We run internal delivery services in hospitals, hotels and offices, and our own technicians keep the machines going. We want an indoor delivery robot with an enclosed, locked cabinet, to carry goods between floors without an escort.

1. We will take 300 a year. Aim for a price of about 9,000 dollars each.
2. Payload is 50 kg, with up to 10 kg of small items kept apart above the rest. The largest single box is 400 wide, 250 deep and 400 mm high.
3. Only the addressee may open it. It stays locked if power fails, but our technicians must still be able to get the goods out. Open doors may stick out 300 mm at most. Night staff unload it in dim corridors.
4. Footprint is at most 750 x 550 mm, and height at most 1,450 mm. It must turn round in a lift car 1,000 mm wide.
5. It does 1 m/s on the level and climbs 1:12 ramps fully loaded. It holds itself there without power. From full speed on the level it stops within 1 m.
6. Empty mass is 80 kg.
7. It runs 8 hours, then recharges itself within 4.
8. It moves among people, so it must notice feet, low obstacles and table edges. It needs an emergency stop to ISO 13850.
9. Drinks get spilled. Two litres must stay away from the electronics and be easy to clear.
10. Battery or electronics must be exchangeable in 30 minutes with hand tools. One person must be able to roll a dead robot away on a level floor.
11. We expect a maker with general metal cutting, forming, machining, casting and finishing, and the usual suppliers of mouldings, printed parts, extrusions, rubber, foam and electronics.

---

**What the brief loads onto the wheels**

My weight list comes to about 87 kg empty: cabinet 35.5, frame 15, drive arms and wheels 8.6, battery with its holders 7.5, base shell 6.5, electronics and fittings 6.5, doors 4.2, casters 3.3. That is over the target, so I size everything for 87 + 50 = 137 kg. On a 1:12 ramp gravity pulls with 137 × 9.81 × 0.083 = 112 N.

**1. Turning in a lift car: drive wheels in the middle**

Two driven wheels sit near mid-length, with a swivel caster at each corner. The furthest point, a corner of the head, sweeps a radius of 376 mm, so the robot turns in 752 mm. With the driven axle on the front caster line, 224 mm ahead of the middle, the rear corners would sweep 555 mm. That needs 1,110 mm, more than the car has.

**2. Climbing and holding: hub motors with brakes**

Each wheel needs 112 × 0.086 / 2 = 4.8 N m on the ramp, and the motor is rated at 6, with 12 peak. Rolling resistance of 2 % of the weight would add 1.2 N m and use up the rated margin, so this needs a test. At 740 degrees a second the 172 mm wheel does 1.11 m/s.

A geared motor could be smaller, but its gearbox is one more thing for the operator to repair. The hub motor comes off with four clamp screws.

A spring-applied brake of 8 N m in each hub holds 2 × 8 / 0.086 = 186 N without power. A lever under the tail releases both brakes by cable, so a dead robot can be rolled.

**3. Keeping the driven wheels on the floor**

At the foot of a 1:12 ramp the floor lies 224 / 12 / 2 = 9.3 mm below a rigidly mounted drive wheel, which would hang free. So each wheel rides on a swing arm with 12 mm of travel each way.

- The arm is 6061 bar, 35 x 25 mm, pivoted 140 mm ahead of the axle.
- Two springs of 85 N press on it 182 and 212 mm from the pivot: 85 × 394 / 140 = 239 N at the wheel. With the 4.3 kg of arm, motor and wheel, about 280 N reaches the floor.
- At the ramp's foot 215 N remains. Facing downhill, the holding force takes 91.5 / 140 = 0.65 of itself off the tyres' load, so the loaded robot needs a friction of 112 / (430 − 0.65 × 112) = 0.31.
- More preload would lift the empty robot's rear casters in a stop.
- If the loaded robot rests on its drive wheels alone, each bears 672 N. The wheel stands 54 mm beside the arm, so the two bronze bushes see about 1,600 N each. A 12 mm C45 pin carries that at about 50 MPa, against a yield point above 300.

The bought casters are rated at 60 kg. Two diagonal ones carrying everything that the drive wheels leave at the ramp's foot take (1,344 − 430) / 2 = 457 N each, against 588 N.

**4. Carrying the cabinet past the electronics**

A 4 mm steel chassis plate carries four uprights of 25 mm tube. Two beams on top carry the cabinet, so the thin base shell bears none of it. The rear uprights stand wide, at ±175 mm, and the electronics deck slides out between them like a drawer. The battery lies low between the wheels.

**5. A body for 300 a year**

Moulded panels of this size would need large tools, and 300 robots a year is little to spread them over at the price asked. Laser-cut, folded DC01 needs none. Outer skins are 1.2 mm and the liner 1 mm, to hold the mass down. Front wall, head and roof are one folded strip.

**6. Doors in a corridor**

One leaf across the 496 mm opening would swing out about 470 mm. Two leaves of 245 mm stick out 227 mm. The pivots lie 10.5 mm from each leaf's edge, which keeps the heel gap under 7 mm, too narrow for a finger.

A bought solenoid latch holds each leaf and stays locked without power. Two release cords hang behind the cabinet's back, under security screws. Each latch switch is pressed by the striker itself, so an open leaf reads open. Two sealed lamps light the compartment.

**7. Spills above live parts**

The load floor is seam welded into the liner, with no lap or open corner. This tray is 492 x 310 mm. With no box in it, on a 1:12 ramp, two litres run to one end and stand √(2 × 2,000,000 / 310 / 12) = 33 mm deep there; a front rim of 18 mm would hold only 18 × 216 / 2 × 310 mm³ = 0.6 litres. So the rim is 57 mm high and ends just under the threshold, and the lamps begin above it, to stay dry. The threshold's apron drips into the tray, and a plugged spout and straight hose drain it below the chassis. A 1.5 mm stainless shelf takes the small items.

**8. Seeing feet and table edges**

A 270-degree lidar looks out of a slot 310 to 365 mm above the floor. The slot's back wall has 45-degree flanks that stay out of its view. A depth camera at about 1.08 m points 45 degrees down. Its 62-degree field covers the floor from 0.28 to 4.3 m ahead.

**9. Power and stopping**

The battery is 25.6 V and 25 Ah, or 640 Wh. At an estimated 79 W that lasts 8.1 h; at 7 A it refills in 3.6 h. One contact of the stop button cuts the drive contactor and both brake coils directly, without software.

Six leads run forward under the cabinet floor and up inside the front wall. Motor leads loop inside the wheel guards, to follow the arms.

**How the pieces are made**

- Panels, brackets, trays, doors: laser cut and bent. Outer panels have their edges brushed before powder coating.
- Uprights, beams, bars, runners: sawn, and drilled where they take screws.
- Swing arms: milled from bar. Pivot pins, spring guides, camera post: turned.
- Door pulls: nylon powder printing, with no mould for 600 a year.
- Door windows: 3 mm polycarbonate, routed. Pads and door seals: die-cut foam.
- Bought: motors, casters, battery, computers, driver, sensors, screen, locks, hinges, lamps, switches.

**Order of assembly**

1. Weld and coat the frame, shell, cabinet, tub and leaves.
2. Fit the sprung arms, motors, release lever and casters, then the battery and its straps.
3. Lower the shell, lift in the lidar from below, and screw on the beams.
4. Fit out the head, locks and hinges, mostly through the cabinet's open back, and bolt the cabinet down.
5. Slide in the tub; add drain, shelf and threshold through the doorway.
6. Hang the doors and close the back.
7. Slide in the deck, plug it in, fit the service cover and level the lidar.

For service, six cover screws and two deck screws free the electronics deck, once its leads are unplugged.

**Check against the brief**

The changes that this list calls for are not yet in the model: it still has the steel cabinet and tub, the 25 Ah battery, no obstacle sensor at the back, the single stop button there and the release lever that stays down by itself, and goods still stand in the tray itself.

- Price: not costed. Folded sheet without moulds, and bought drives, casters and locks, serve it.
- Payload 50 kg, 10 kg of it above: designed for 345 N on the floor and 145 N on the shelf; to be tested, also with all 490 N on the floor.
- Largest box, 400 x 250 x 400 mm: met. There is 416 mm between the door stops on the sill, about 455 mm from threshold to shelf, and 286 mm between the drain and the threshold's apron.
- Locked without power, with access for technicians: met. Opening for the addressee only, and light for unloading: to be tested. Doors: met, 227 of 300 mm.
- Footprint: met, 646 x 457 mm with casters swung out, of 750 x 550. Height: met, 1,290 of 1,450 mm. Lift car: met, 752 of 1,000 mm.
- Speed: met, 1.11 m/s against 1. Climbing: to be tested, since 4.8 + 1.2 N m use up the rated 6. The motors' heating on the buyer's longest ramp has to be worked out.
- Holding on the ramp: the brakes suffice, with 186 N against 112; grip is to be tested, as the tyres need a friction of 0.31.
- Stopping: 1.11² / (2 × 186 / 137) = 0.45 m with good grip, about 0.6 m at a friction of 0.3; to be tested.
- Mass: missed, about 87 kg against 80. Cabinet and tub, with all that is welded to them, must change to aluminium; gauges, price and the rear casters' load in a stop have to be worked out anew.
- Running 8 h: to be tested, with almost no reserve: it takes 632 of 640 Wh. Ageing will eat that up, so a larger battery has to be worked out, with its mass and, above 28 Ah, a charging current of more than 7 A. Charging in 4 h: to be tested. 25 Ah take 6.25 of the 7 A, so the computers must sleep meanwhile. The dock is not in the model yet.
- Obstacles: to be tested ahead. Missed behind, where the lidar is blind as the robot backs onto its dock: sensors must go on the service cover for feet and low obstacles, and on the cabinet's back for table edges. ISO 13850: missed for anyone pinned by the front, since the only stop button is on the back. A second one, in series with it, must go on the front wall; its place among the studs there and the way of its lead have to be worked out. The rest is to be assessed.
- Two litres: met with no box in the tray, standing on the level, where they are 13 mm deep, and on a 1:12 ramp, with 33 mm at one end against the rim's 57 mm. A start at 0.5 m/s² raises them to about 26 mm. A full stop of the otherwise empty robot, at 186 / 89 = 2.1 m/s², raises them to √(2 × 2,000,000 × 2.1 / 9.81 / 310) = 53 mm; that leaves 4 mm for sloshing, so baffles have to be worked out, and tested. Missed with the largest box in the tray: it leaves 492 × 310 − 400 × 250 = 52,520 mm² free, so two litres are 38 mm deep on the level. On a 1:12 ramp, with the box at the lower end, the middle of the free area lies 334 mm from that end, and they reach 38 + 334 / 12 = 66 mm there, over the rim. A removable grid 60 mm high must carry the goods above the liquid; it leaves 466 mm under the shelf for the 400 mm box. Its mass comes on top of the 87 kg. Clearing: to be tested; the last millimetre stays below the spout's flange and must be wiped up.
- Thirty-minute exchange: to be tested. The battery straps' nuts are under the chassis, 121 mm above the floor; how to reach them has to be worked out.
- Rolling a dead robot: to be tested. With the lever down it has no brakes, so this is for level floors only. On a ramp it would run away: a spring-returned grip on the back must replace the lever, which stays down by itself. Its pull has to be worked out, and so has the way of its cables past the electronics deck, which slides out there, and through the cabinet's floor.

Still open: full braking just unloads the empty robot's rear casters, so braking force and preload must be matched to the new mass. Sills must be taken forwards, and not at a creep; whether the lifts allow that, and how the robot can call them without an escort, is to be asked of the buyer. Starts on a ramp must be gentle. The lower hinges' nuts lie behind the tray's rim, so such a hinge can only be changed with the tub out; the buyer's technicians must say if that will do. The main switch's grip stands 8 mm further out than the charging contacts, so the dock must stay below it.

design.py (build123d, millimetres) builds the pieces and their assembly, and ends with product, the parts list, where each made piece names the folder of its shop programs. Its other words: bodies: what moves as one, the first standing still; joins: how the copies of a body hold; joints: a tree, each at 0 in the pose drawn; stops: copies that meet at the end of a range; couples: gears, screws, belts and cables; rolls: how it runs on the floor; springs: their two ends; cables: drawn only; order: each copy with the way it comes from, and how far; show: about six seconds of the product at work; along: threaded on before the wire is fixed; carries: the load of its use; yearly: how many are made in a year; spec: the ratings, loads, sizes and flows of such a product; drives: what moves each axis; tools: tool points with their payload. Part 1 of 4:

FILE: design.py
"""Indoor delivery robot: a locked, lit cabinet on a base with two sprung hub motors and four casters."""
from math import acos, atan2, cos, degrees, hypot, radians, sin, tan

from build123d import *

# The front faces -y, the doors +x. Sheet is bent with an inside radius of one thickness, and deburred before it is coated.

# ---- Body
WIDTH, LENGTH, HEIGHT = 395, 590, 1290
SIDE, END = WIDTH / 2, LENGTH / 2
SKIN, PANEL, LINER_T = 1.2, 1.5, 1  # sheet gauges
INNER_SIDE, INNER_END = SIDE - SKIN, END - SKIN
SKIRT_Z, SLOT_LOW, SLOT_HIGH, SEAM_Z, ROOF_Z = 125, 310, 365, 398, 1237
SEAM_GAP, CORNER_R = 1, 21
NOSE_Y, NOSE_HALF = -180, 44  # the wedge behind the lidar; its flanks run at 45 degrees
SLOT_END_Y = NOSE_Y + SIDE - NOSE_HALF
CHIN, RIDGE, BROW = (-END, 1045), (-END - 30, 1116), (-END + 15, ROOF_Z)
RELIEF = 0.5  # flanges stop this short of a neighbour's bend
EDGE_BREAK, EDGE_RUN = 0.2, 15  # the outer panels' cut edges are brushed off before coating; drawn on runs over this length
HEM, TAB, TAB_W = 7, 28, 24  # the shell's foot flange and its screw tabs
SIDE_TABS = [(s * 177, t * 140) for s in (1, -1) for t in (1, -1)]
FRONT_TABS = [(s * 115, -274) for s in (1, -1)]
REAR_TABS = [(s * 160, 278) for s in (1, -1)]
SONAR_X, SONAR_D, BEACON_X, BEACON_D, SENSOR_Z = 41, 15, 13, 7, 175
SENSOR_DEPTH, SENSOR_TAIL, SENSOR_STUD_X, SENSOR_PAD, SENSOR_PAD_GAP = 16, 23, 72, (106, 24, 6), 4
SENSOR_CLAMP_W, SENSOR_PASS, SENSOR_PASS_R = 30, 7.5, 3  # the leads are laid into open slots, with their plugs on

# ---- Holes for fasteners
CLEAR = {3: 3.4, 4: 4.5, 5: 5.5, 6: 6.6, 8: 9, 10: 11}
CLINCH = {4: (5.4, 7.9, 2), 5: (6.4, 8.7, 2), 6: (8.7, 11, 4)}  # shank, body and height of a self-clinching nut
STANDOFF_D, STANDOFF_H = 4.2, 10
COLLAR_D, COLLAR_H, STUD_THREAD = 7, 3, 8  # collared M4 weld stud
FOOT_W = SKIN + COLLAR_H  # depth of whatever stands on those collars

# ---- Frame
CHASSIS_T, CHASSIS_X, CHASSIS_Y = 4, 192, 284
CHASSIS_Z = SKIRT_Z - CHASSIS_T
TUBE, TUBE_WALL, TUBE_R = 25, 2, 3
FRAME_X, REAR_X, UPRIGHT_YS = 100, 175, (-5, 224)  # the deck slides out between the rear uprights
RIB_T, RIB_H, RIB_HALF = 6, 30, 262
BAR_T, BAR_HALF, REAR_BAR_HALF, BEAM_X, BEAM_HALF = 8, 140, REAR_X + TUBE / 2, 125, 285
BEAM_Z = SEAM_Z - TUBE
UPRIGHT_H = BEAM_Z - BAR_T - SKIRT_Z
RAIL_Z, RAIL_T, RAIL_Y, RAIL_POST_Y, RAIL_POST_H = 190, 15, UPRIGHT_YS[0] + TUBE / 2, 222, 115
RAIL_L = RAIL_POST_Y - RAIL_Y
CABINET_BOLT_YS, RIVET_NUT_D, RIVET_SINK, KEY_HOLE = (-260, -130, 60, 265), 9, 0.6, 15
BEAM_HOLE, FLOOR_HOLE = 8.5, 9  # a beam's nuts stray 0.8 at most, and the floor's holes allow 1.5

# ---- Running gear
WHEEL_R, TYRE_W, RIM_R, WHEEL_X, AXLE_Y, TREAD_NOTCHES, SPOKES = 86, 48, 73, 154, -5, 40, 6
CARRIER_X, CARRIER_IN, CARRIER_HALF, CARRIER_Z, CARRIER_T = 190, 46, 100, 44, 3
ARM_WAY = (40, 66)  # arm and release cable pass the carrier's flanges in notches, open below so that they can be lifted in
AXLE_D, AXLE_FLATS, AXLE_END = 17, 15, 81  # 6.5 inch hub motor's axle
ARM_W, ARM_H, ARM_NOSE, ARM_TAIL, ARM_REACH, ARM_STEP, TAIL_H = 35, 25, 12, 228, 140, 163, 10
CLAMP_GAP, CLAMP_T, CLAMP_L, CLAMP_PITCH, CLAMP_TAP = 0.5, 10, 46, (20, 30), 16
PIVOT_Y, PIVOT_Z = AXLE_Y - ARM_REACH, WHEEL_R - AXLE_FLATS / 2 + CLAMP_GAP + ARM_H / 2
PIVOT_D, PIVOT_PLAY, BUSH_D, BUSH_PRESS, BUSH_L, BUSH_FLANGE = 12, 0.03, 14, 0.045, 12, 1
FORK_T, FORK_HALF, FORK_ASTERN = 4, 23, 23
PIN_HEAD_D, PIN_HEAD_H, PIN_L, GROOVE_D, GROOVE_W, GROOVE_Z = 16, 3, 51, 9, 1.3, 46.7  # groove for DIN 6799 9
SWING = 5  # degrees each way, 12 at the wheel
# Long, soft springs of 85 N each: a drive wheel bears 280 N, and still 215 N at the foot of a 1:12 ramp, on which the loaded robot pulls with 112 N.
# Braking takes 0.65 of its force off that, so the tyres pass the brakes' full 186 N from a friction of 0.43, and 140 N at 0.3.
# More preload would lift the empty robot's rear casters in a stop.
SPRING_YS, SPRING_D, SPRING_WIRE, SPRING_COILS, SPRING_FREE, SPRING_L = (182, 212), 22, 2.2, 18, 130, 80
SEAT_D, SEAT_DEPTH, BOLT_SLOT, SLOT_SHIFT, SPRING_WAY = 23, 2.5, (15, 12), 1, 25
SEAT_Z = PIVOT_Z - ARM_H / 2 + TAIL_H - SEAT_DEPTH
GUIDE_D, GUIDE_BORE, GUIDE_L, GUIDE_FLANGE_D, GUIDE_FLANGE_H = 16, 10.5, 45, 22, 3
BUMP_D, BUMP_H, BUMP_STUD, DROOP_FLANGE_D, GUIDE_BOLT_L = 20, 10, 18, 22, 160
ARM_FACE = ARM_H / 2 / cos(radians(SWING))
BUMP_Y = PIVOT_Y + (CHASSIS_Z - BUMP_H - PIVOT_Z - ARM_FACE) / tan(radians(SWING)) - BUMP_D / 2
DROOP_Z = PIVOT_Z - ARM_FACE - (SPRING_YS[1] + DROOP_FLANGE_D / 2) * tan(radians(SWING))
LEAD_X, LEAD_Y, LEAD_HOLE, LEAD_BORE = 76, -58, 24, 7  # the motor's 20 mm round plug passes the bare hole, then a slit grommet goes round the lead
# Each brake has a hand release. One lever under the tail pulls both by Bowden cables, and stays down in a detent.
SPIGOT_D, SPIGOT_END, RELEASE_END, YOKE_T, YOKE_HALF = 40, -28, -12, 2, 45
RELEASE_AT, RELEASE_D, RELEASE_L, RELEASE_T, RELEASE_SWING, WIRE_HOLE, NIPPLE_D = 14, 6, 24, 3, 28, 2, 4
RELEASE_EYE = (-RELEASE_AT - RELEASE_L, 0, SPIGOT_END - YOKE_T - 0.5 - RELEASE_T / 2)
FREE_Y, FREE_DROP, FREE_CASE, FREE_AHEAD, FREE_FLANGE, FREE_STUD = 238, 24, (24, 55, 43), 35, (68, 2), 24
FREE_CRANK, FREE_WIRE, FREE_W, FREE_T, FREE_L, FREE_PAD, FREE_PIN, FREE_SWING = 17, 4, 16, 8, 60, (44, 24), 6, 40
FREE_Z = CHASSIS_Z - FREE_DROP
CASTER_X, CASTER_Y, TRAIL, CASTER_R, CASTER_W = 161, 224, 30, 37.5, 30
HOOD_R, HOOD_HALF, HOOD_Z, CASTER_BOLT_FLATS = 31, 27, 102, 13
CASTER_PLATE, CASTER_PITCH = (60, 92, 3), (44.5, 73)  # top plate 2-3/8 x 3-5/8 inch with holes at 1-3/4 x 2-7/8

# ---- Battery, deck and lidar
BATTERY = (115, 300, 105)
BATTERY_Z = SKIRT_Z + PANEL
TRAY_PLAY, TRAY_H, TRAY_PITCH = 1.5, 50, (70, 260)
CHOCK, CHOCK_STUD, CHOCK_Y = (100, 30, 25), (35, 18), BATTERY[1] / 2 + RELIEF  # the battery's rear stop
STRAP_W, STRAP_YS, STRAP_STUD_X, PAD, PAD_T, PAD_GAP = 24, (-90, 118), 73, (100, 20), 10, 7
DECK_T, DECK_Z, DECK_HALF, DECK_FRONT, DECK_LIP, DECK_HEM, DECK_EAR = 2, 245, 158, 12, 21, 12, (80, 21)
DECK_TOP, DECK_BACK = DECK_Z + DECK_T, RAIL_POST_Y + BAR_T + DECK_T
DECK_PIN, DECK_PIN_Z, DECK_PIN_HOLE, DECK_SCREW_Z = (5, 16), 257, 8, 233  # the deck is a drawer: two pins in front, two screws behind
EAR_T = 2
# Each unit: its place on the deck, its case, its screw holes and its sockets.
COMPUTER = dict(at=(-107, 100), case=(100, 110, 40), holes=[(x, y) for x in (-35, 35) for y in (-60, 60)],
                ports={n: (40, 16 * k - 40) for k, n in enumerate(("lidar", "head", "depth", "marker", "power", "serial"))})
DRIVER = dict(at=(0, 105), case=(97, 130, 31), holes=[(x, y) for x in (-35, 35) for y in (-70, 70)],
              ports={"left": (30, -52), "right": (-30, -52), "brake": (0, -52), "plus": (-34, 52), "minus": (-14, 52), "return": (6, 52), "can": (34, 52)})
RELAY = dict(case=(32, 32, 40), holes=[(0, -21), (0, 21)], ports={"in": (-8, 9), "tap": (8, 9), "out": (-8, -8), "coil": (8, -8)})
CONTACTOR, CHARGE_RELAY = dict(RELAY, at=(-100, 197)), dict(RELAY, at=(-138, 197))
DIODE = dict(at=(-62, 197), case=(28, 30, 14), holes=RELAY["holes"], ports={"socket": (-7, 8), "tap": (7, 8), "dock": (-7, -8), "out": (7, -8)})
FUSE = dict(at=(0, 205), case=(62, 24, 22), holes=[(-36, 0), (36, 0)], ports={"in": (20, 0), "out": (-20, 5), "tap": (-20, -6)})
DECK_UNITS, SOCKET_H = (COMPUTER, DRIVER, CONTACTOR, CHARGE_RELAY, DIODE, FUSE), 4
BOARD_T, BOARD_R = 1.6, 3
POWER_BOARD = dict(at=(107, 83), size=(100, 96), pitch=(90, 86), hole=3.2,
                   ports={"J1": (-42, 0), "J2": (6, -41), "J3": (-10, -41), "J4": (-26, -41), "J5": (22, -41), "J6": (20, 41), "J7": (-26, 41), "J8": (-6, 41), "J9": (-42, 26),
                          "J10": (-44, -31), "J11": (-44, -19), "J12": (45, 18)})
CONTROL_BOARD = dict(at=(107, 172), size=(100, 70), pitch=(90, 60), hole=3.2,
                     ports={"J1": (20, -28), "J2": (-42, -10), "J3": (-42, 10), "J4": (-28, -28), "J5": (-10, -28), "J6": (43, -8), "J7": (-26, 28), "J8": (-8, 28), "J9": (8, 28)})
LOCK_BOARD = dict(at=(-85, 0), size=(84, 60), pitch=(72, 48), hole=4.3,
                  ports={"J1": (20, -23), "J2": (-8, -23), "J3": (-20, 23), "J4": (-2, 23), "J5": (13, 23), "J6": (25, 23)})
LOCK_BOARD_Z = 1000
LIDAR_Y, LIDAR_D, LIDAR_TOP = -228, 85, 362
LIDAR_Z, LIDAR_PCD, LIDAR_HOLE, LIDAR_PLUG = 285, 60, 92, (22, 44, 12)
STAND_T, STAND_TOP, STAND_HALF, STAND_FOOT, STAND_Y, STAND_L, STAND_PITCH = 3, 268, 70, 98, -216, 100, (176, 64)
STAND_Z, STAND_WINDOW, STAND_SHIFT = CHASSIS_Z - STAND_T, (148, 114), 8  # the lidar drops out through the chassis
LEVEL_SCREWS = [(52, -256), (-52, -256), (0, -176)]  # turned from below, with the lidar in place
LEVEL_SPRING = (10, 17)  # squeezed to 14, with 55 N each; 1.5 each way tilts the lidar 2 degrees

# ---- Rear of the base and cabinet
HATCH_HALF, HATCH_TOP, DRAWER_HALF, DRAWER_Z, COVER_Z, COVER_SIZE, COVER_PITCH = 127, 367, 163, 215, 255, (376, 256), (356, 108)
RETURN, REAR_RETURN, CHIN_RELIEF, BACK_LIP_HALF, BACK_GAP = 14, 16, (1, 8), 181, 0.3  # flanges of the sides and the back
BACK_SCREW_X, BACK_SCREW_ZS = 188, (430, 690, 950, 1210)
BLOCK_V, BLOCK_SIZE, BLOCK_PITCH = -75, (124, 64, 8), (108, 48)
CONTACT_SIZE, CONTACT_PITCH = (80, 14, 4), (44, 30)
# Each contact screw clamps bar, sleeve, washer and lug metal to metal; the block lies between bar and washer with play, and bears no preload
SLEEVE, SLEEVE_HOLE, SLEEVE_PLAY, WASHER, LUG, LUG_BARREL, LUG_REACH = (4.3, 8, 6), 8.2, 0.1, (4.3, 12, 1), (4.3, 8.5, 0.8), (3.5, 5.5, 12), 9
CONTACT_SINK = BLOCK_SIZE[2] - SLEEVE[2] + SLEEVE_PLAY
FAN_V, FAN_SIZE, FAN_PITCH = 72, (60, 60, 15), 50
# Each panel unit: place, thread, pitch, depth, bezel diameter and height.
MAIN_SWITCH, CHARGE_SOCKET = ((-58, 15), 25, 1.5, 30, 34, 6), ((58, 15), 16, 1, 20, 20, 6)
POWER_BUTTON, BRAKE_BUTTON = ((-58, 75), 19, 1, 28, 22, 2), ((90, 0), 19, 1, 28, 22, 2)
DOCK_SENSOR = ((0, -20), 12, 1, 22, 15, 2)
STOP_BUTTON, ANTENNA, STOP_Z = ((0, 0), 22, 1, 42, 29, 5), ((-90, 0), 12, 1, 14, 45, 15), 1208
PANEL_PLAY, PANEL_FLATS = 0.3, {MAIN_SWITCH: 23, CHARGE_SOCKET: 14.6}  # what is worked by twisting sits in a hole with two flats
KEYWAY = (3.2, 24.1)  # the stop button's: width, and depth over the 22.3 hole, to IEC 60947-5-1

# ---- Doors
DOOR_Y, OPENING, SILL_Z, LINTEL_Z, DOOR_GAP, DOOR_T = 24, 496, 467, 1181, 2, 20
LEAF_W, LEAF_H = (OPENING - 3 * DOOR_GAP) / 2, LINTEL_Z - SILL_Z - 2 * DOOR_GAP
HEEL, HINGE_IN, DOOR_LIP, DOOR_SWING = 10.5, 8, 8, 110  # the gap at the heel stays under 7 all the way
HINGE_X, HINGE_HALF = SIDE - HINGE_IN, OPENING / 2 - DOOR_GAP - HEEL
STILE_W, STILE_L, PIN_ACCESS = 32.5, LEAF_H - 2 * DOOR_LIP - RELIEF, (10, 9)  # each stile closes a leaf's edge into a box
WINDOW, WINDOW_R, WINDOW_IN, WINDOW_ZS = (168, 315), 15, 40, (651.5, 987.5)
WINDOW_V = HINGE_HALF - WINDOW_IN - WINDOW[0] / 2
PULL, PULL_IN, PULL_Z = (19, 50), 14, 1106
PULL_V, PULL_DEPTH, PULL_WALL, PULL_GRIP = HINGE_HALF - PULL_IN - PULL[0] / 2, 17.4, 1.5, 6
PULL_LUG, PULL_SCREW, PULL_PILOT = (12, 72), (2, 31), (2.5, 10)
PANE_T, PANE_LAP = 3, 4.5
RETAINER, RETAINER_STUD = (84, WINDOW_ZS[1] - WINDOW_ZS[0] - WINDOW[1]), 32
RETAINER_ZS = [sum(WINDOW_ZS) / 2 + k * (WINDOW_ZS[1] - WINDOW_ZS[0]) for k in (-1, 0, 1)]
HINGE_PIN_D, DOOR_BUSH_D, DOOR_BUSH_L, DOOR_BUSH_PRESS, PIN_NOTCH = 6, 8, 5, 0.06, (4, 10)
HINGE_STUD, LOCK_STUD, FITTING_DEPTH, FITTING_SLOT = 15, 22, 24, 8  # hinges and locks are set to a gauge along their slots
HINGE_ROWS = (-10, 10)  # both studs of a hinge stand on the doorway's side of it, where a straight driver reaches them; the lower ones only with the tub out
LOCK_HALF, LOCK_CASE, LOCK_NOSE, LOCK_MOUTH, LOCK_NOTCH = 58, (51, 30), (27.5, 32), (25, 11), 35
BOLT, BOLT_IN, BOLT_TIP, BOLT_THROW = (7, 10), 28, 27.5, 9  # inside the lock's nose, behind the door stop
STRIKER_DROP, STRIKER_STUD, ROLLER_D = 24, 16, 5
ROLLER_IN = BOLT_IN + (BOLT[0] + ROLLER_D) / 2 + 0.1
JAMB_DEPTH, JAMB_FLANGE, SILL_FLANGE, JAMB_FOOT, JAMB_TAB, JAMB_NOTCH = 55, 16, 48, 15, 8, 9
JAMB_SET_BACK = 1  # room for the heel to swing
JAMB_SEAL_LIP, JAMB_SEAL_STEM, JAMB_SEAL_BITE = (15, 2.5), (8, 8), 0.9  # the stem is squeezed from 8 to 5.5 between jamb and liner
STOP_ARM, STOP_ARM_T = ((-7, 5.5), (-31, 20)), 4  # across and along the leaf, from its pivot
BUFFER_D, BUFFER_H, BUFFER_ON_ARM, BUFFER_PAD = 12, 8, 27, (20, 28, 6)  # opening stops
BUFFER_X = HINGE_X - BUFFER_ON_ARM * sin(radians(DOOR_SWING)) - (BUFFER_D / 2 - STOP_ARM[0][0]) * cos(radians(DOOR_SWING))
BUFFER_HALF = HINGE_HALF + BUFFER_ON_ARM * cos(radians(DOOR_SWING)) - (BUFFER_D / 2 - STOP_ARM[0][0]) * sin(radians(DOOR_SWING))

# ---- Compartment: liner, ceiling and load floor are one tub, which slides in from the back
LINER_PLAY, LINER_BACK, LINER_FRONT, LINER_FLANGE, LINER_RETURN = 1, -178, 137, 20, 14
LINER_HALF, LINER_TOP = OPENING / 2 - LINER_PLAY, LINTEL_Z - LINER_PLAY
LINER_IN = LINER_HALF - LINER_T
SEAL_L, SEAL_T, SEAL_W, SEAL_SQUEEZE, LIP_L, LIP_H = 360, 5, 6, 1.5, 364, 10  # soft open-cell foam, 4 kPa as squeezed
LIP_X = SIDE - DOOR_T - SEAL_T + SEAL_SQUEEZE
THRESHOLD_X, THRESHOLD_HALF, APRON_X, APRON_H, THRESHOLD_SCREW = 157, 245.5, 130, 50, (150.5, 150)
LINER_SCREWS, LINER_SLOT = [(s * 150, z) for s in (1, -1) for z in (560, 1090)], (9, 5)
STIFFENER_Z, STIFFENER_L, STIFFENER_HALF, STIFFENER_FOOT = 842, 724, 16, 32
ROOF_STIFFENER_YS, ROOF_STIFFENER_L = (-150, 130), 356
FLOOR_FLANGE, FLOOR_TOP, FLOOR_END, RUNNER, RUNNER_SINK = 15, SEAM_Z + PANEL, END - 2.5, (25, 560, 6), 13.5
WELL_Z, WELL_RIM = FLOOR_TOP + RUNNER[2], 464  # the load floor lies below the sill; its front rim ends just under the threshold, and below the lamps
DRAIN, DRAIN_HOLE, DRAIN_WAY, DRAIN_FLANGE, DRAIN_BORE, DRAIN_TAIL = (-166, 115), 16, 18, (20, 1), 8, 30
HOSE, HOSE_GRIP, HOSE_Z, STOPPER = (10, 13), 0.6, 110, (8.6, 8, 14)  # the hose ends under the chassis, over a pan
LID_OPENING, LID, LID_PITCH, LID_X, LID_Z, CEILING_LID_X = (280, 180), (310, 210), (296, 150), -21, 1051, 20  # hatches to the plugs of head and locks
LID_NUT_D, LID_NUT_HEAD = 6, 0.8  # M4 rivet nuts
SHELF_Z, SHELF_FRONT, SHELF_EDGE, SHELF_HEM = 940, 152, 7, 12
SHELF_BACK, SHELF_HALF, SHELF_SCREW_HALF, BRACKET_XS, BRACKET = -174, 234, 224, (-145, 118), (26, 32, 18)
LAMP_XS, LAMP, LAMP_Z = (-57, 43), (18, 10, 687), 470
LAMP_FOOT, LAMP_LEAD_Y, LAMP_HOLE, LAMP_BORE = 3, 236, 12, 4  # the hole passes a two-way JST XH plug
HARNESS_Y, HARNESS_HOLE, CLAMP_ZS, CLAMP_STUD_X = -258, 40, (600, 820), 34
HARNESS_ROOM, HARNESS_PAD, HARNESS_PITCH = 8, (34, 14, 10), 5.4

# ---- Head
GLASS, GLASS_R, GRILLE_U, GRILLE_PITCH, GRILLE_RINGS, GRILLE_D, EYE = (204, 116, 1.5), 8, 151, 4.8, 6, 1.5, (57, 46)
LCD, LCD_PITCH, LCD_PLUG_U = (168, 102, 9), (148, 80), 66  # 7 inch module
SCREEN_BRACKET, TABLET, TABLET_PITCH, SPEAKER_STUD = (186, 100), (104, 72, 12), (92, 60), 40
TABLET_W = LCD[2] + STANDOFF_H
TABLET_PORTS = {"network": (0, -22), "supply": (-26, -22), "antenna": (30, 20), "left": (-38, 4), "right": (38, 0)}
CAMERA, CAMERA_AT, CAMERA_SCREW, CAMERA_STUD, EYE_LAP, EYE_T = (64, 28, 22), (0, 2, 9.5), 22, 50, 4, 2
CAMERA_DIP = 45  # with its 62 degree field it sees the floor from 0.28 to 4.3 m ahead, and a table's top from 1.3 m
CAMERA_TILT = radians(CAMERA_DIP) - atan2(CHIN[0] - RIDGE[0], RIDGE[1] - CHIN[1])
POST_Y, POST_D, POST_H = -95, 70, HEIGHT - ROOF_Z
POST_BORE, POST_LID, POST_APERTURE, POST_WINDOW_D, POST_PCD, POST_TAP, MARKER_SCREW = 50, 5, 30, 38, 60, 9, 14

WHITE, BLACK, WARM = "#eeeeee paint", "#262626 paint", "#ee9560 paint"
UP, DOWN, LEFT, RIGHT, AHEAD, ASTERN = (0, 0, 1), (0, 0, -1), (1, 0, 0), (-1, 0, 0), (0, -1, 0), (0, 1, 0)
ON, UNDER = (Align.CENTER, Align.CENTER, Align.MIN), (Align.CENTER, Align.CENTER, Align.MAX)
CUT, BOTH = Mode.SUBTRACT, (1, -1)


def facet(low, high):
    """A face of the front between two (y, z) points: origin in its middle, y up the face, z into the robot."""
    return Plane((0, (low[0] + high[0]) / 2, (low[1] + high[1]) / 2), x_dir=RIGHT, z_dir=(0, high[1] - low[1], low[0] - high[0]))


def front_wall(z):
    return Plane((0, -END, z), x_dir=RIGHT, z_dir=ASTERN)


FACE, JAW, SENSOR_WALL, BOARD_WALL = facet(RIDGE, BROW), facet(CHIN, RIDGE), front_wall(SENSOR_Z), front_wall(LOCK_BOARD_Z)
COVER = Plane((0, END + SKIN, COVER_Z), x_dir=LEFT, z_dir=AHEAD)
STOP_WALL = Plane((0, END, STOP_Z), x_dir=LEFT, z_dir=AHEAD)
CAMERA_SEAT = Plane(CAMERA_AT, x_dir=(1, 0, 0), z_dir=(0, sin(CAMERA_TILT), cos(CAMERA_TILT)))  # the camera's face, as seen from the jaw


def grid(pitch, centre=(0, 0)):
    return [(centre[0] + s * pitch[0] / 2, centre[1] + t * pitch[1] / 2) for s in BOTH for t in BOTH]


def pair(half):
    return [(s * half, 0) for s in BOTH]


def ring(diameter, count, start=0):
    return [(diameter / 2 * cos(radians(start + 360 * k / count)), diameter / 2 * sin(radians(start + 360 * k / count))) for k in range(count)]


def shifted(spots, by):
    return [(x + by[0], y + by[1]) for x, y in spots]


def outline(points, radii=(), plane=Plane.XY):
    """A polygon with the given radius at each corner."""
    area = sum(a[0] * b[1] - a[1] * b[0] for a, b in zip(points, points[1:] + points[:1]))
    with BuildSketch(plane) as sketch:
        Polygon(*(points if area > 0 else points[::-1]), align=None)
        for point, radius in zip(points, radii):
            if radius:
                fillet(sketch.vertices().sort_by_distance(Vector(*point))[0], radius)
    return sketch.sketch


def beside(points, by):
    """The corners of a line that runs to the left of the given one, and how far it turns at each."""
    ways = [atan2(b[1] - a[1], b[0] - a[0]) for a, b in zip(points, points[1:])]
    corners, turns = [], []
    for (x, y), before, after in zip(points, ways[:1] + ways, ways + ways[-1:]):
        turn = atan2(sin(after - before), cos(after - before))
        reach, middle = by / cos(turn / 2), before + turn / 2
        corners.append((x - reach * sin(middle), y + reach * cos(middle)))
        turns.append(turn)
    return corners, turns


def folded(plane, points, thickness, radius=None):
    """The section of a bent sheet: one face runs through the points, and the metal lies to their left."""
    radius = radius or thickness
    other, turns = beside(points, thickness)
    near, far = ([0 if turn == 0 else radius + thickness * (s * turn > 0) for turn in turns] for s in BOTH)
    return outline(points + other[::-1], near + far[::-1], plane)


def hat(plane, foot, half, low, high, thickness):
    """A top-hat section: the feet's undersides at low, the crown's underside at high."""
    return folded(plane, [(-foot, low), (-half, low), (-half, high), (half, high), (half, low), (foot, low)], thickness)


def lathe(points, radii=()):
    """Half a section, as (radius, z) points."""
    return outline(points, radii, Plane.XZ)


def level(z):
    return Plane.XY.offset(z)


def break_edges(part, size):
    """Chamfers a panel's cut edges on both faces; with size 0 it stays as cut. Round holes stay sharp, for their clinch nuts and bushes."""
    if size:
        normals = {}
        for face in part.faces():
            for edge in face.edges():
                if edge.length > EDGE_RUN and not edge.is_closed:
                    normals.setdefault(edge, []).append(face.normal_at(edge @ 0.5))
        chamfer([edge for edge, both in normals.items() if abs(both[0].dot(both[-1])) < 0.5], size)


def tube_section(plane):
    with BuildSketch(plane) as sketch:
        RectangleRounded(TUBE, TUBE, TUBE_R)
        RectangleRounded(TUBE - 2 * TUBE_WALL, TUBE - 2 * TUBE_WALL, TUBE_R - TUBE_WALL, mode=CUT)
    return sketch.sketch


# ======== Frame
CASTERS = [(s * CASTER_X, t * CASTER_Y) for t in (-1, 1) for s in BOTH]
CASTER_SCREWS = [spot for caster in CASTERS for spot in grid(CASTER_PITCH, caster)]
UPRIGHTS = [(s * x, y) for x, y in zip((FRAME_X, REAR_X), UPRIGHT_YS) for s in BOTH]
SPRINGS = [(s * FRAME_X, PIVOT_Y + y) for s in BOTH for y in SPRING_YS]
BUMPS, LEADS = [(s * FRAME_X, BUMP_Y) for s in BOTH], [(s * LEAD_X, LEAD_Y) for s in BOTH]
STRAP_STUDS = [(s * STRAP_STUD_X, y) for y in STRAP_YS for s in BOTH]
STAND_SCREWS, SHELL_TABS = grid(STAND_PITCH, (0, STAND_Y)), SIDE_TABS + FRONT_TABS + REAR_TABS
CHOCK_STUDS = [(s * CHOCK_STUD[0], CHOCK_Y + CHOCK_STUD[1]) for s in BOTH]
FREE_STUDS = [(s * FREE_STUD, FREE_Y) for s in BOTH]


def make_chassis_plate(edge_break=EDGE_BREAK):
    with BuildPart() as part:
        with BuildSketch():
            RectangleRounded(2 * CHASSIS_X, 2 * CHASSIS_Y, 10)
            with Locations(*[(s * (WHEEL_X + 20), AXLE_Y) for s in BOTH]):
                RectangleRounded(100, 2 * WHEEL_R + 6, 6, mode=CUT)  # wheel notches
            with Locations((0, STAND_Y + STAND_SHIFT / 2)):
                RectangleRounded(*STAND_WINDOW, 4, mode=CUT)
            with Locations(*CHOCK_STUDS):
                SlotOverall(10, CLEAR[5], rotation=90, mode=CUT)
            for spots, d in ((CASTER_SCREWS, CLINCH[6][0]), (STAND_SCREWS, CLINCH[5][0]), (UPRIGHTS + BUMPS, CLEAR[6]), (SPRINGS, SPRING_WAY), (LEADS, LEAD_HOLE),
                             (SHELL_TABS, CLEAR[4]), (grid(TRAY_PITCH) + STRAP_STUDS, CLEAR[5]), (FREE_STUDS, 5), ([DRAIN], DRAIN_HOLE)):
                with Locations(*spots):
                    Circle(d / 2, mode=CUT)
        extrude(amount=CHASSIS_T)
        break_edges(part, edge_break)
    return part.part


def make_chassis_rib():
    """Carries the front casters' load back to the uprights."""
    with BuildPart() as part:
        Box(RIB_T, 2 * RIB_HALF, RIB_H, align=ON)
    return part.part


def make_upright():
    with BuildPart() as part:
        extrude(tube_section(Plane.XY), UPRIGHT_H)
    return part.part


def make_spring_rail():
    with BuildPart() as part:
        Box(TUBE, RAIL_L, RAIL_T, align=(Align.CENTER, Align.MIN, Align.MIN))
        with Locations(*[(0, PIVOT_Y + y - RAIL_Y) for y in SPRING_YS]):
            Hole(GUIDE_BORE / 2)
    return part.part


def make_rail_post():
    """Holds the spring rail's rear end, and takes a deck screw."""
    with BuildPart() as part:
        Box(TUBE, BAR_T, RAIL_POST_H, align=(Align.CENTER, Align.MIN, Align.MIN))
        with Locations(Plane.XZ * Location((0, DECK_SCREW_Z - SKIRT_Z))):
            Hole(5 / 2)  # M5
    return part.part


def make_cross_bar(half=BAR_HALF):
    with BuildPart() as part:
        Box(2 * half, TUBE, BAR_T, align=ON)
        with Locations(*[(s * BEAM_X, 0) for s in BOTH]):
            Hole(8 / 2)  # M8
    return part.part


def make_rear_cross_bar():
    return make_cross_bar(REAR_BAR_HALF)


def make_beam():
    with BuildPart() as part:
        extrude(tube_section(Plane.XZ), BEAM_HALF, both=True)
        for ys, z, d in ((UPRIGHT_YS, -TUBE / 2, BEAM_HOLE), (UPRIGHT_YS, TUBE / 2, KEY_HOLE)):
            with Locations(*[(0, y, z) for y in ys]):
                Hole(d / 2, 2 * TUBE_WALL)
        with Locations(*[(0, y, TUBE / 2) for y in CABINET_BOLT_YS]):
            CounterSinkHole(RIVET_NUT_D / 2, RIVET_NUT_D / 2 + RIVET_SINK, 2 * TUBE_WALL, 90)
    return part.part


def make_drive_carrier():
    depth = CARRIER_X - CARRIER_IN
    with BuildPart() as part:
        extrude(folded(Plane.XY, [(-depth, -CARRIER_HALF), (0, -CARRIER_HALF), (0, CARRIER_HALF), (-depth, CARRIER_HALF)], CARRIER_T), CHASSIS_Z - CARRIER_Z)
        with BuildSketch(Plane.XZ):
            with Locations((FRAME_X - CARRIER_X, 0)):
                RectangleRounded(ARM_WAY[0], 2 * ARM_WAY[1], 3)
        extrude(amount=CARRIER_HALF, both=True, mode=CUT)
    return part.part


def make_carrier_wall():
    with BuildPart() as part:
        Box(2 * (CARRIER_HALF - CARRIER_T), CHASSIS_Z - CARRIER_Z, CARRIER_T)
    return part.part


# ======== Suspension
def make_pivot_bracket():
    top = CHASSIS_Z - PIVOT_Z
    with BuildPart() as part:
        extrude(folded(Plane.XZ.offset(ARM_NOSE), [(FORK_HALF, -ARM_NOSE), (FORK_HALF, top), (-FORK_HALF, top), (-FORK_HALF, -ARM_NOSE)], FORK_T), ARM_NOSE + FORK_ASTERN, dir=ASTERN)
        fillet(part.edges().filter_by(Axis.X).group_by(Axis.Z)[0], 4)
        with Locations(Plane.YZ):
            Hole(PIVOT_D / 2)  # H7, reamed in line
    return part.part


def make_pivot_pin():
    r, head = (PIVOT_D - PIVOT_PLAY) / 2, PIN_HEAD_D / 2
    with BuildPart() as part:
        revolve(lathe([(0, -PIN_HEAD_H), (head, -PIN_HEAD_H), (head, 0), (r, 0), (r, PIN_L), (0, PIN_L)]))
        chamfer(part.edges().group_by(Axis.Z)[-1].filter_by(GeomType.CIRCLE), 0.8)
        chamfer(part.edges().group_by(Axis.Z)[0].filter_by(GeomType.CIRCLE), 0.5)
        with BuildSketch(level(GROOVE_Z)):
            Circle(head)
            Circle(GROOVE_D / 2, mode=CUT)
        extrude(amount=GROOVE_W, mode=CUT)
    return part.part


def make_swing_arm():
    low, tail = -ARM_H / 2, TAIL_H - ARM_H / 2
    with BuildPart() as part:
        extrude(outline([(-ARM_NOSE, low), (ARM_TAIL, low), (ARM_TAIL, tail), (ARM_STEP, tail), (ARM_STEP, -low), (-ARM_NOSE, -low)], plane=Plane.YZ), ARM_W / 2, both=True)
        with Locations(Plane.YZ):
            Hole(BUSH_D / 2)  # H7 for the bushes
        chamfer(part.edges().filter_by(GeomType.CIRCLE), 0.5)
        with Locations((0, ARM_REACH, low)):
            Box(2 * ARM_W, AXLE_D + 0.1, AXLE_FLATS - CLAMP_GAP, align=ON, mode=CUT)  # bed for the axle's upper flat
        with Locations(*[(x, y, low) for x, y in grid(CLAMP_PITCH, (0, ARM_REACH))]):
            Hole(5 / 2)
            Cylinder(6 / 2, CLAMP_TAP, align=ON, mode=CUT)  # M6
        with Locations(*[(0, y, tail) for y in SPRING_YS]):
            Cylinder(SEAT_D / 2, SEAT_DEPTH, align=UNDER, mode=CUT)
        with BuildSketch(level(low)):
            with Locations(*[(0, y + SLOT_SHIFT) for y in SPRING_YS]):
                SlotOverall(*BOLT_SLOT, rotation=90)
        extrude(amount=TAIL_H, mode=CUT)
    return part.part


def make_axle_clamp():
    with BuildPart() as part:
        Box(ARM_W, CLAMP_L, CLAMP_T, align=UNDER)
        with Locations(*grid(CLAMP_PITCH)):
            Hole(CLEAR[6] / 2)
    return part.part


def make_spring():
    with BuildPart() as part:
        Cylinder(SPRING_D / 2, SPRING_L, align=ON)
        Hole(SPRING_D / 2 - SPRING_WIRE)
    return part.part


def make_spring_guide():
    with BuildPart() as part:
        Cylinder(GUIDE_FLANGE_D / 2, GUIDE_FLANGE_H, align=ON)
        Cylinder(GUIDE_D / 2, GUIDE_L, align=UNDER)
        chamfer(part.edges().group_by(Axis.Z)[0].filter_by(GeomType.CIRCLE), 0.8)
        Hole(GUIDE_BORE / 2)
    return part.part


def make_pivot_bush():
    with BuildPart() as part:
        Cylinder(20 / 2, BUSH_FLANGE, align=ON)
        Cylinder((BUSH_D + BUSH_PRESS) / 2, BUSH_L, align=UNDER)
        chamfer(part.edges().group_by(Axis.Z)[0].filter_by(GeomType.CIRCLE), 0.3)
        Hole((PIVOT_D + PIVOT_PLAY) / 2)
    return part.part


def make_buffer(d, height, thread, length):
    with BuildPart() as part:
        Cylinder(d / 2, height, align=ON)
        Cylinder(thread / 2, length, align=UNDER)
    return part.part


# ======== Hub motor, bought as one unit; its axis is z, outboard up
def make_tyre():
    with BuildPart() as part:
        revolve(lathe([(RIM_R, -TYRE_W / 2), (WHEEL_R, -TYRE_W / 2), (WHEEL_R, TYRE_W / 2), (RIM_R, TYRE_W / 2)], (0, 11, 11, 0)))
        with Locations(*[(0, 0, s * TYRE_W / 2) for s in BOTH]):
            with PolarLocations(RIM_R + 6, TREAD_NOTCHES):
                Box(5, 3, 7, mode=CUT)
    return part.part


def make_motor_shell():
    with BuildPart() as part:
        revolve(lathe([(0, 25), (RIM_R - 3, 25), (RIM_R, 23), (RIM_R, -19), (63, -19), (63, 20), (22, 20), (22, 11), (17.5, 11), (17.5, 21), (15, 21), (15, 22), (0, 22)]))
        with BuildSketch(level(25)) as pockets:
            Circle(63)
            Circle(28, mode=CUT)
            with PolarLocations(44, SPOKES):
                Rectangle(44, 12, mode=CUT)
            fillet([v for v in pockets.vertices() if hypot(v.X, v.Y) > 44], 13)
            fillet([v for v in pockets.vertices() if hypot(v.X, v.Y) < 30], 5)
        extrude(amount=-0.8, mode=CUT)  # rounded pockets between the spokes
    return part.part


def make_motor_cover():
    with BuildPart() as part:
        revolve(lathe([(RIM_R, -19), (RIM_R, -23), (RIM_R - 3, -24), (32, -24), (30, -27), (25, -27), (25, -21), (26, -21), (26, -14), (30, -14), (30, -19)]))
    return part.part


def make_motor_stator():
    with BuildPart() as part:
        revolve(lathe([(AXLE_D / 2, 1), (36, 1), (36, -10), (56.4, -10), (56.4, 18), (36, 18), (36, 7), (AXLE_D / 2, 7)]))
        with PolarLocations(52, 27):
            Box(16, 2.5, 40, mode=CUT)
    return part.part


def make_brake_magnet():
    """Its spigot carries the cover's bearing, and brings the release's cam shaft out to a yoke with a cable stop for either hand.
    Coil, springs, armature and counter plate round the disc are one piece on the motor's axle"""
    spigot, eye, back = SPIGOT_D / 2, RELEASE_EYE[0], SPIGOT_END - YOKE_T
    with BuildPart() as part:
        revolve(lathe([(AXLE_D / 2, 1), (35.5, 1), (35.5, -10.5), (55, -10.5), (55, -13), (38, -13), (38, -16), (55, -16), (55, -18.5), (31, -18.5), (31, -13),
                       (spigot + 1.5, -13), (spigot + 1.5, -14), (spigot, -14), (spigot, SPIGOT_END), (AXLE_D / 2, SPIGOT_END)]))
        yoke = [(-AXLE_D / 2 - 1, spigot), (eye + 5, YOKE_HALF), (eye - 4, YOKE_HALF)]
        extrude(outline(yoke + [(x, -y) for x, y in yoke[::-1]], plane=level(back)), YOKE_T)
        for s in BOTH:
            with Locations((eye, s * (YOKE_HALF - YOKE_T / 2), back)):
                Box(8, YOKE_T, 5, align=UNDER)
        with Locations(Plane(RELEASE_EYE, z_dir=(0, 1, 0))):
            Cylinder(WIRE_HOLE / 2, 2 * YOKE_HALF, mode=CUT)
        with Locations((-RELEASE_AT, 0, back)):
            Cylinder(RELEASE_D / 2 + 0.03, RELEASE_END - back, align=ON, mode=CUT)
    return part.part


def make_brake_lever():
    """Turned either way, its cam shaft lifts the armature off the disc; the brake's springs turn it back."""
    with BuildPart() as part:
        with BuildSketch(level(RELEASE_EYE[2])):
            with Locations((-RELEASE_AT - RELEASE_L / 2, 0)):
                SlotCenterToCenter(RELEASE_L, RELEASE_D + 2)
        extrude(amount=RELEASE_T / 2, both=True)
        with Locations((-RELEASE_AT, 0, RELEASE_EYE[2])):
            Cylinder(RELEASE_D / 2, RELEASE_END - RELEASE_EYE[2] - 0.1, align=ON)
        with Locations(RELEASE_EYE):
            Hole(NIPPLE_D / 2)
    return part.part


def make_motor_axle():
    end, shoulder = AXLE_END - WHEEL_X, FRAME_X + ARM_W / 2 - WHEEL_X
    with BuildPart() as part:
        revolve(lathe([(4, end), (AXLE_D / 2 - 0.5, end), (AXLE_D / 2, end + 0.5), (AXLE_D / 2, 21), (0, 21), (0, -5), (4, -5)]))
        with Locations(*[(s * (AXLE_FLATS / 2 + 2), 0, shoulder) for s in BOTH]):
            Box(4, AXLE_D, shoulder - end, align=UNDER, mode=CUT)
    return part.part


def make_ring(bore, outside, low, high):
    with BuildPart() as part:
        revolve(lathe([(bore / 2, low), (outside / 2, low), (outside / 2, high), (bore / 2, high)]))
    return part.part


# ======== Freewheel lever, bought as one unit; origin on its pivot
def make_freewheel_case():
    """The sheaths end on its front wall. Two pins end the lever's travel, and a ball detent holds it at either."""
    width, length, height = FREE_CASE
    hung = (Align.CENTER, Align.MIN, Align.MAX)
    with BuildPart() as part:
        with Locations((0, -FREE_AHEAD, FREE_DROP)):
            Box(width, length, height, align=hung)
            Box(FREE_FLANGE[0], length, FREE_FLANGE[1], align=hung)
        with Locations((0, 4 - FREE_AHEAD, FREE_DROP - FREE_FLANGE[1])):
            Box(FREE_W + 0.4, length, height, align=hung, mode=CUT)
        with Locations(*pair(FREE_STUD)):
            Hole(CLEAR[5] / 2)
        with Locations(*[Plane((s * FREE_WIRE, -FREE_AHEAD, FREE_CRANK), z_dir=AHEAD) for s in BOTH]):
            Hole(WIRE_HOLE / 2, 4)
        with BuildSketch(Plane.YZ):
            Circle(FREE_PIN / 2)
            for turn, side in ((0, 1), (-FREE_SWING, -1)):
                with Locations(Rot(0, 0, turn) * Pos(16, side * (FREE_T / 2 + 2))):
                    Circle(2)
        extrude(amount=width / 2, both=True)
    return part.part


def make_freewheel_lever():
    """Pressed down by hand, it draws both cables 11 mm."""
    with BuildPart() as part:
        with BuildSketch(Plane.YZ):
            Circle(FREE_T)
            Rectangle(FREE_L, FREE_T, align=(Align.MIN, Align.CENTER))
            with Locations((0, FREE_CRANK / 2)):
                SlotCenterToCenter(FREE_CRANK, FREE_T, rotation=90)
            Circle(FREE_PIN / 2 + 0.05, mode=CUT)
            with Locations((0, FREE_CRANK)):
                Circle(NIPPLE_D / 2, mode=CUT)
        extrude(amount=FREE_W / 2, both=True)
        with BuildSketch():
            with Locations((0, FREE_L)):
                RectangleRounded(*FREE_PAD, 5, align=(Align.CENTER, Align.MAX))
        extrude(amount=FREE_T / 2, both=True)
    return part.part


# ======== Caster, bought as one unit; origin on the floor under the swivel, trailing to +y
def make_caster_plate():
    race = HOOD_Z + 7
    with BuildPart() as part:
        with BuildSketch(level(CHASSIS_Z)):
            RectangleRounded(*CASTER_PLATE[:2], 5)
            with Locations(*grid(CASTER_PITCH)):
                Circle(7 / 2, mode=CUT)
        extrude(amount=-CASTER_PLATE[2])
        revolve(lathe([(0, CHASSIS_Z), (HOOD_R + 1, CHASSIS_Z), (HOOD_R + 1, race), (6, race), (6, HOOD_Z - 3.1), (0, HOOD_Z - 3.1)]))
        with BuildSketch(level(HOOD_Z - 3.1)):
            RegularPolygon(10, 6)
        extrude(amount=-12)  # king pin nut
    return part.part


def make_caster_fork():
    tail, hem = TRAIL + 20, CASTER_R - 6
    with BuildPart() as part:
        for wall, top, mode in ((0, HOOD_Z, Mode.ADD), (3, HOOD_Z - 3, CUT)):
            with BuildSketch(level(hem)):
                Circle(HOOD_R - wall)
                Rectangle(2 * (HOOD_HALF - wall), tail + wall, align=(Align.CENTER, Align.MIN))
            extrude(amount=top - hem, mode=mode)
        extrude(outline([(-HOOD_R - 1, HOOD_Z - 6), (TRAIL - 7, hem), (-HOOD_R - 1, hem)], plane=Plane.YZ), HOOD_R + 1, both=True, mode=CUT)  # the hood's slant
        with Locations((0, 0, HOOD_Z)):
            Cylinder(HOOD_R + 1, 6.9, align=ON)
            Hole(6.05, 8)
        with Locations(Plane.YZ * Location((TRAIL, CASTER_R))):
            Cylinder(5.5, 2 * HOOD_HALF)
            Cylinder(7, CASTER_W + 0.4, mode=CUT)
            Cylinder(4, CASTER_W + 2)  # axle between its two spacers
        for s in BOTH:
            with BuildSketch(Plane.YZ.offset(s * HOOD_HALF)):
                with Locations((TRAIL, CASTER_R)):
                    RegularPolygon(CASTER_BOLT_FLATS / 2, 6, major_radius=False)
            extrude(amount=4 * s)  # the axle's head and nut
    return part.part


def make_caster_wheel():
    half = CASTER_W / 2
    with BuildPart() as part:
        revolve(lathe([(4.04, -half), (CASTER_R, -half), (CASTER_R, half), (4.04, half)], (0, half - 1, half - 1, 0)))
    return part.part


# ======== Battery, deck and lidar
BATTERY_PORTS = {"plus": (30, 80), "minus": (-30, 80), "charge minus": (-30, 55), "socket minus": (30, 55), "data": (0, 80)}  # (x, height) on the rear face


def make_battery():
    with BuildPart() as part:
        Box(*BATTERY, align=ON)
        fillet(part.edges().filter_by(Axis.Y), 4)
        with Locations(Plane.XZ.offset(-BATTERY[1] / 2)):
            with Locations(*BATTERY_PORTS.values()):
                Cylinder(8, SOCKET_H, align=UNDER)
    return part.part


def make_battery_tray():
    half, end = BATTERY[0] / 2 + TRAY_PLAY + PANEL, BATTERY[1] / 2
    with BuildPart() as part:
        extrude(folded(Plane.XZ, [(-half, TRAY_H), (-half, 0), (half, 0), (half, TRAY_H)], PANEL), end, both=True)
        extrude(folded(Plane.YZ, [(-end - 2 * PANEL - RELIEF, TRAY_H), (-end - 2 * PANEL - RELIEF, 0), (0, 0)], PANEL), half - 2 * PANEL - RELIEF, both=True)
        with Locations(*grid(TRAY_PITCH)):
            Hole(5 / 2)
    return part.part


def make_battery_strap():
    with BuildPart() as part:
        extrude(hat(Plane.XZ, STRAP_STUD_X + 9, BATTERY[0] / 2 + TRAY_PLAY + PANEL + 1, 0, PANEL + BATTERY[2] + PAD_GAP, PANEL), STRAP_W / 2, both=True)
        with Locations(*[(s * STRAP_STUD_X, 0) for s in BOTH]):
            Hole(5 / 2)
    return part.part


def make_battery_stop():
    with BuildPart() as part:
        extrude(folded(Plane.YZ, [(0, CHOCK[2]), (0, 0), (CHOCK[1], 0)], PANEL), CHOCK[0] / 2, both=True)
        with Locations(*shifted(CHOCK_STUDS, (0, -CHOCK_Y))):
            Hole(5 / 2)
    return part.part


def make_battery_pad():
    with BuildPart() as part:
        Box(*PAD, PAD_T, align=UNDER)
    return part.part


UNIT_SCREWS = [spot for unit in DECK_UNITS for spot in shifted(unit["holes"], unit["at"])]

BOARD_SCREWS = [spot for board in (POWER_BOARD, CONTROL_BOARD) for spot in grid(board["pitch"], board["at"])]


def make_electronics_deck():
    with BuildPart() as part:
        extrude(folded(Plane.YZ, [(DECK_FRONT, DECK_LIP), (DECK_FRONT, 0), (DECK_BACK - DECK_T, 0), (DECK_BACK - DECK_T, DECK_T - DECK_EAR[1])], DECK_T), DECK_HALF, both=True)
        with Locations((0, DECK_BACK, DECK_T - DECK_HEM)):
            Box(2 * DECK_EAR[0], 3 * DECK_T, DECK_EAR[1], align=UNDER, mode=CUT)  # the battery passes under here
        for spots, d in ((UNIT_SCREWS, CLINCH[4][0]), (BOARD_SCREWS, STANDOFF_D)):
            with Locations(*spots):
                Hole(d / 2)
        for y, z, d in ((DECK_FRONT, DECK_PIN_Z, DECK_PIN_HOLE), (DECK_BACK, DECK_SCREW_Z, CLEAR[6])):
            with Locations(*[Plane((s * FRAME_X, y, z - DECK_Z), z_dir=ASTERN) for s in BOTH]):
                Hole(d / 2, 2 * DECK_T)
    return part.part


def make_deck_unit(unit, fins=0):
    """A cased unit with screw ears, sockets on top, and cooling fins."""
    length, width, height = unit["case"]
    with BuildPart() as part:
        with BuildSketch():
            RectangleRounded(length, width, 3)
        extrude(amount=height)
        with BuildSketch():
            with Locations(*unit["holes"]):
                RectangleRounded(12, 12, 2)
                Circle(CLEAR[4] / 2, mode=CUT)
        extrude(amount=EAR_T)
        if fins:
            with Locations((-8, 0, height)):
                with GridLocations(7, 0, fins, 1):
                    Box(4, 80, 8, align=UNDER, mode=CUT)
        with Locations(*[(x, y, height) for x, y in unit["ports"].values()]):
            Box(11, 10, SOCKET_H, align=ON)
    return part.part


def make_board(board):
    with BuildPart() as part:
        with BuildSketch():
            RectangleRounded(*board["size"], BOARD_R)
            with Locations(*grid(board["pitch"])):
                Circle(board["hole"] / 2, mode=CUT)
        extrude(amount=BOARD_T)
    return part.part


def make_power_board():
    return make_board(POWER_BOARD)


def make_control_board():
    return make_board(CONTROL_BOARD)


def make_lock_board():
    return make_board(LOCK_BOARD)


def make_lidar_stand():
    with BuildPart() as part:
        extrude(hat(Plane.XZ, STAND_FOOT, STAND_HALF - STAND_T, 0, STAND_TOP - STAND_T - STAND_Z, STAND_T), STAND_L / 2, both=True)
        for spots, d in ((STAND_SCREWS, CLEAR[5]), (LEVEL_SCREWS, CLEAR[4])):
            with Locations(*shifted(spots, (0, -STAND_Y))):
                Hole(d / 2)
    return part.part


def make_lidar_plate():
    with BuildPart() as part:
        with BuildSketch():
            with Locations((0, STAND_Y - LIDAR_Y)):
                RectangleRounded(124, STAND_L, 8)
            for spots, d in ((ring(LIDAR_PCD, 4, 45), CLEAR[3]), (shifted(LEVEL_SCREWS, (0, -LIDAR_Y)), CLINCH[4][0])):
                with Locations(*spots):
                    Circle(d / 2, mode=CUT)
        extrude(amount=STAND_T)
    return part.part


def make_lidar():
    r, rim, top = LIDAR_D / 2, SLOT_LOW - LIDAR_Z, LIDAR_TOP - LIDAR_Z
    with BuildPart() as part:
        revolve(lathe([(0, 0), (r, 0), (r, rim - 1), (r + 2, rim - 1), (r + 2, rim + 2), (r, rim + 2), (r, top), (0, top)], (0, 0, 0, 0, 0, 0, 2)))
        with Locations(Plane.XZ.offset(-LIDAR_PLUG[1]) * Location((LIDAR_PLUG[0], LIDAR_PLUG[2]))):
            Cylinder(6, 14, align=ON)
        with Locations(*ring(LIDAR_PCD, 4, 45)):
            Cylinder(3 / 2, 8, align=ON, mode=CUT)
    return part.part


# ======== Base shell; z is measured from the skirt's lower edge
SHELL_H = SEAM_Z - SEAM_GAP - SKIRT_Z
SENSORS = [(-SONAR_X, SONAR_D), (SONAR_X, SONAR_D), (-BEACON_X, BEACON_D)]  # (across the inside of the wall, hole)


def make_base_shell(edge_break=EDGE_BREAK):
    bend, straight = 2 * SKIN, END - CORNER_R - SKIN - 2
    with BuildPart() as part:
        extrude(folded(level(bend), [(-SIDE, END), (-SIDE, -END), (SIDE, -END), (SIDE, END)], SKIN, CORNER_R), SLOT_LOW - SKIRT_Z - bend)
        if edge_break:  # the lower edge, which stays open at the corners, between the foot flanges
            chamfer([edge for edge in part.edges().group_by(Axis.Z)[0] if edge.length > EDGE_RUN], edge_break)
        side = [(SLOT_END_Y, SLOT_LOW - SKIRT_Z), (END, SLOT_LOW - SKIRT_Z), (END, SHELL_H), (-END, SHELL_H), (-END, SLOT_HIGH - SKIRT_Z), (SLOT_END_Y, SLOT_HIGH - SKIRT_Z)]
        for s in BOTH:
            extrude(outline(side, plane=Plane.YZ.offset(s * SIDE)), SKIN, dir=(-s, 0, 0))
            extrude(folded(Plane.XZ.offset(straight), [(s * (SIDE - HEM), 0), (s * SIDE, 0), (s * SIDE, 2 * bend)][::s], SKIN), straight + END - TAB - 2, dir=ASTERN)
        extrude(folded(Plane.YZ, [(-END, 2 * bend), (-END, 0), (HEM - END, 0)], SKIN), SIDE - END + straight, both=True)
        with BuildSketch():
            with Locations(*[(x / abs(x) * (SIDE - TAB / 2 - 2), y) for x, y in SIDE_TABS]):
                RectangleRounded(TAB - 4, TAB_W, 3)
            with Locations(*[(x, TAB / 2 + 2 - END) for x, y in FRONT_TABS]):
                RectangleRounded(TAB_W, TAB - 4, 3)
        extrude(amount=SKIN)
        with Locations(*SIDE_TABS, *FRONT_TABS):
            Hole(CLINCH[4][0] / 2, 2 * SKIN)
        for u, d in SENSORS:
            with Locations(front_wall(SENSOR_Z - SKIRT_Z) * Location((u, 0))):
                Hole(d / 2, 2 * SKIN)
        break_edges(part, edge_break)
    return part.part


COVER_SCREWS = [(s * COVER_PITCH[0] / 2, k * COVER_PITCH[1]) for s in BOTH for k in (-1, 0, 1)]


def make_base_back(edge_break=EDGE_BREAK):
    with BuildPart() as part:
        extrude(outline([(-INNER_SIDE, 2 * SKIN), (INNER_SIDE, 2 * SKIN), (INNER_SIDE, SHELL_H), (-INNER_SIDE, SHELL_H)], plane=Plane.XZ), SKIN, dir=AHEAD)
        extrude(folded(Plane.YZ, [(4 - TAB, 0), (0, 0), (0, 4 * SKIN)], SKIN), INNER_SIDE, both=True)
        with BuildSketch(Plane.XZ):
            RectangleRounded(2 * HATCH_HALF, 2 * (HATCH_TOP - SKIRT_Z), 8)
            with Locations((0, DRAWER_Z - SKIRT_Z)):
                RectangleRounded(2 * DRAWER_HALF, HATCH_TOP - DRAWER_Z, 4, align=(Align.CENTER, Align.MIN))
        extrude(amount=TAB, mode=CUT)  # battery and deck slide out through here
        with Locations(*shifted(REAR_TABS, (0, -END))):
            Hole(CLINCH[4][0] / 2, 2 * SKIN)
        with Locations(Plane.XZ):
            with Locations(*shifted(COVER_SCREWS, (0, COVER_Z - SKIRT_Z))):
                Hole(CLINCH[4][0] / 2, 2 * SKIN)
        break_edges(part, edge_break)
    return part.part


def wedge(behind):
    """The line of the slot's back wall from side to side, moved back by the given amount."""
    return [(INNER_SIDE, SLOT_END_Y - SKIN + behind), (NOSE_HALF, NOSE_Y + behind), (-NOSE_HALF, NOSE_Y + behind), (-INNER_SIDE, SLOT_END_Y - SKIN + behind)]


def make_slot_floor():
    with BuildPart() as part:
        extrude(outline([(-INNER_SIDE, -INNER_END), (INNER_SIDE, -INNER_END)] + wedge(6), (CORNER_R, CORNER_R)), -PANEL)
        with Locations((0, LIDAR_Y)):
            Hole(LIDAR_HOLE / 2)
    return part.part


def make_slot_wall(edge_break=EDGE_BREAK):
    with BuildPart() as part:
        extrude(folded(Plane.XY, wedge(0)[::-1], SKIN), SLOT_HIGH - SLOT_LOW)
        break_edges(part, edge_break)
    return part.part


def make_slot_ceiling(edge_break=EDGE_BREAK):
    with BuildPart() as part:
        extrude(folded(Plane.YZ, [(-END, SEAM_Z - SEAM_GAP - SLOT_HIGH), (-END, 0), (NOSE_Y, 0)], SKIN), INNER_SIDE, both=True)
        extrude(outline([(-INNER_SIDE, NOSE_Y), (INNER_SIDE, NOSE_Y)] + wedge(6)), SKIN)
        break_edges(part, edge_break)
    return part.part


def make_skirt_sensor(hole):
    with BuildPart() as part:
        nose, body, tail = hole / 2 - 0.2, hole / 2 + 2.5, SENSOR_TAIL
        revolve(lathe([(0, 0.3), (nose, 0.3), (nose, SKIN), (body, SKIN), (body, SENSOR_DEPTH), (3.5, SENSOR_DEPTH), (3.5, tail), (0, tail)]))
    return part.part


def sensor_slots(z):
    with BuildSketch(level(z)) as sketch:
        with Locations(*[(u, -SENSOR_PASS / 2) for u, d in SENSORS]):
            RectangleRounded(SENSOR_PASS, SENSOR_CLAMP_W, SENSOR_PASS_R, align=(Align.CENTER, Align.MIN))
    return sketch.sketch


def make_sensor_clamp():
    crown = SENSOR_DEPTH + SENSOR_PAD_GAP
    with BuildPart() as part:
        extrude(hat(Plane.XZ, SENSOR_STUD_X + 9, SONAR_X + 16, FOOT_W, crown, SKIN), SENSOR_CLAMP_W / 2, both=True)
        extrude(sensor_slots(crown), SKIN, mode=CUT)
        with Locations(*[(s * SENSOR_STUD_X, 0) for s in BOTH]):
            Hole(CLEAR[4] / 2)
    return part.part


def make_sensor_pad():
    with BuildPart() as part:
        Box(*SENSOR_PAD, align=UNDER)
        extrude(sensor_slots(0), -SENSOR_PAD[2], mode=CUT)
    return part.part


# ======== Service cover; z runs into the robot
COVER_UNITS, BACK_UNITS = (MAIN_SWITCH, CHARGE_SOCKET, POWER_BUTTON, DOCK_SENSOR), (STOP_BUTTON, BRAKE_BUTTON, ANTENNA)
BLOCK_SCREWS, FAN_SCREWS, CONTACT_SCREWS = grid(BLOCK_PITCH, (0, BLOCK_V)), grid((FAN_PITCH, FAN_PITCH), (0, FAN_V)), grid(CONTACT_PITCH, (0, BLOCK_V))


def panel_hole(unit):
    d = unit[1] + PANEL_PLAY
    with BuildSketch() as sketch:
        with Locations(unit[0]):
            Circle(d / 2)
            if unit in PANEL_FLATS:
                Rectangle(PANEL_FLATS[unit] + PANEL_PLAY, 2 * d, mode=Mode.INTERSECT)
            if unit is STOP_BUTTON:
                Rectangle(KEYWAY[0], KEYWAY[1] - d / 2, align=(Align.CENTER, Align.MIN))
    return sketch.sketch
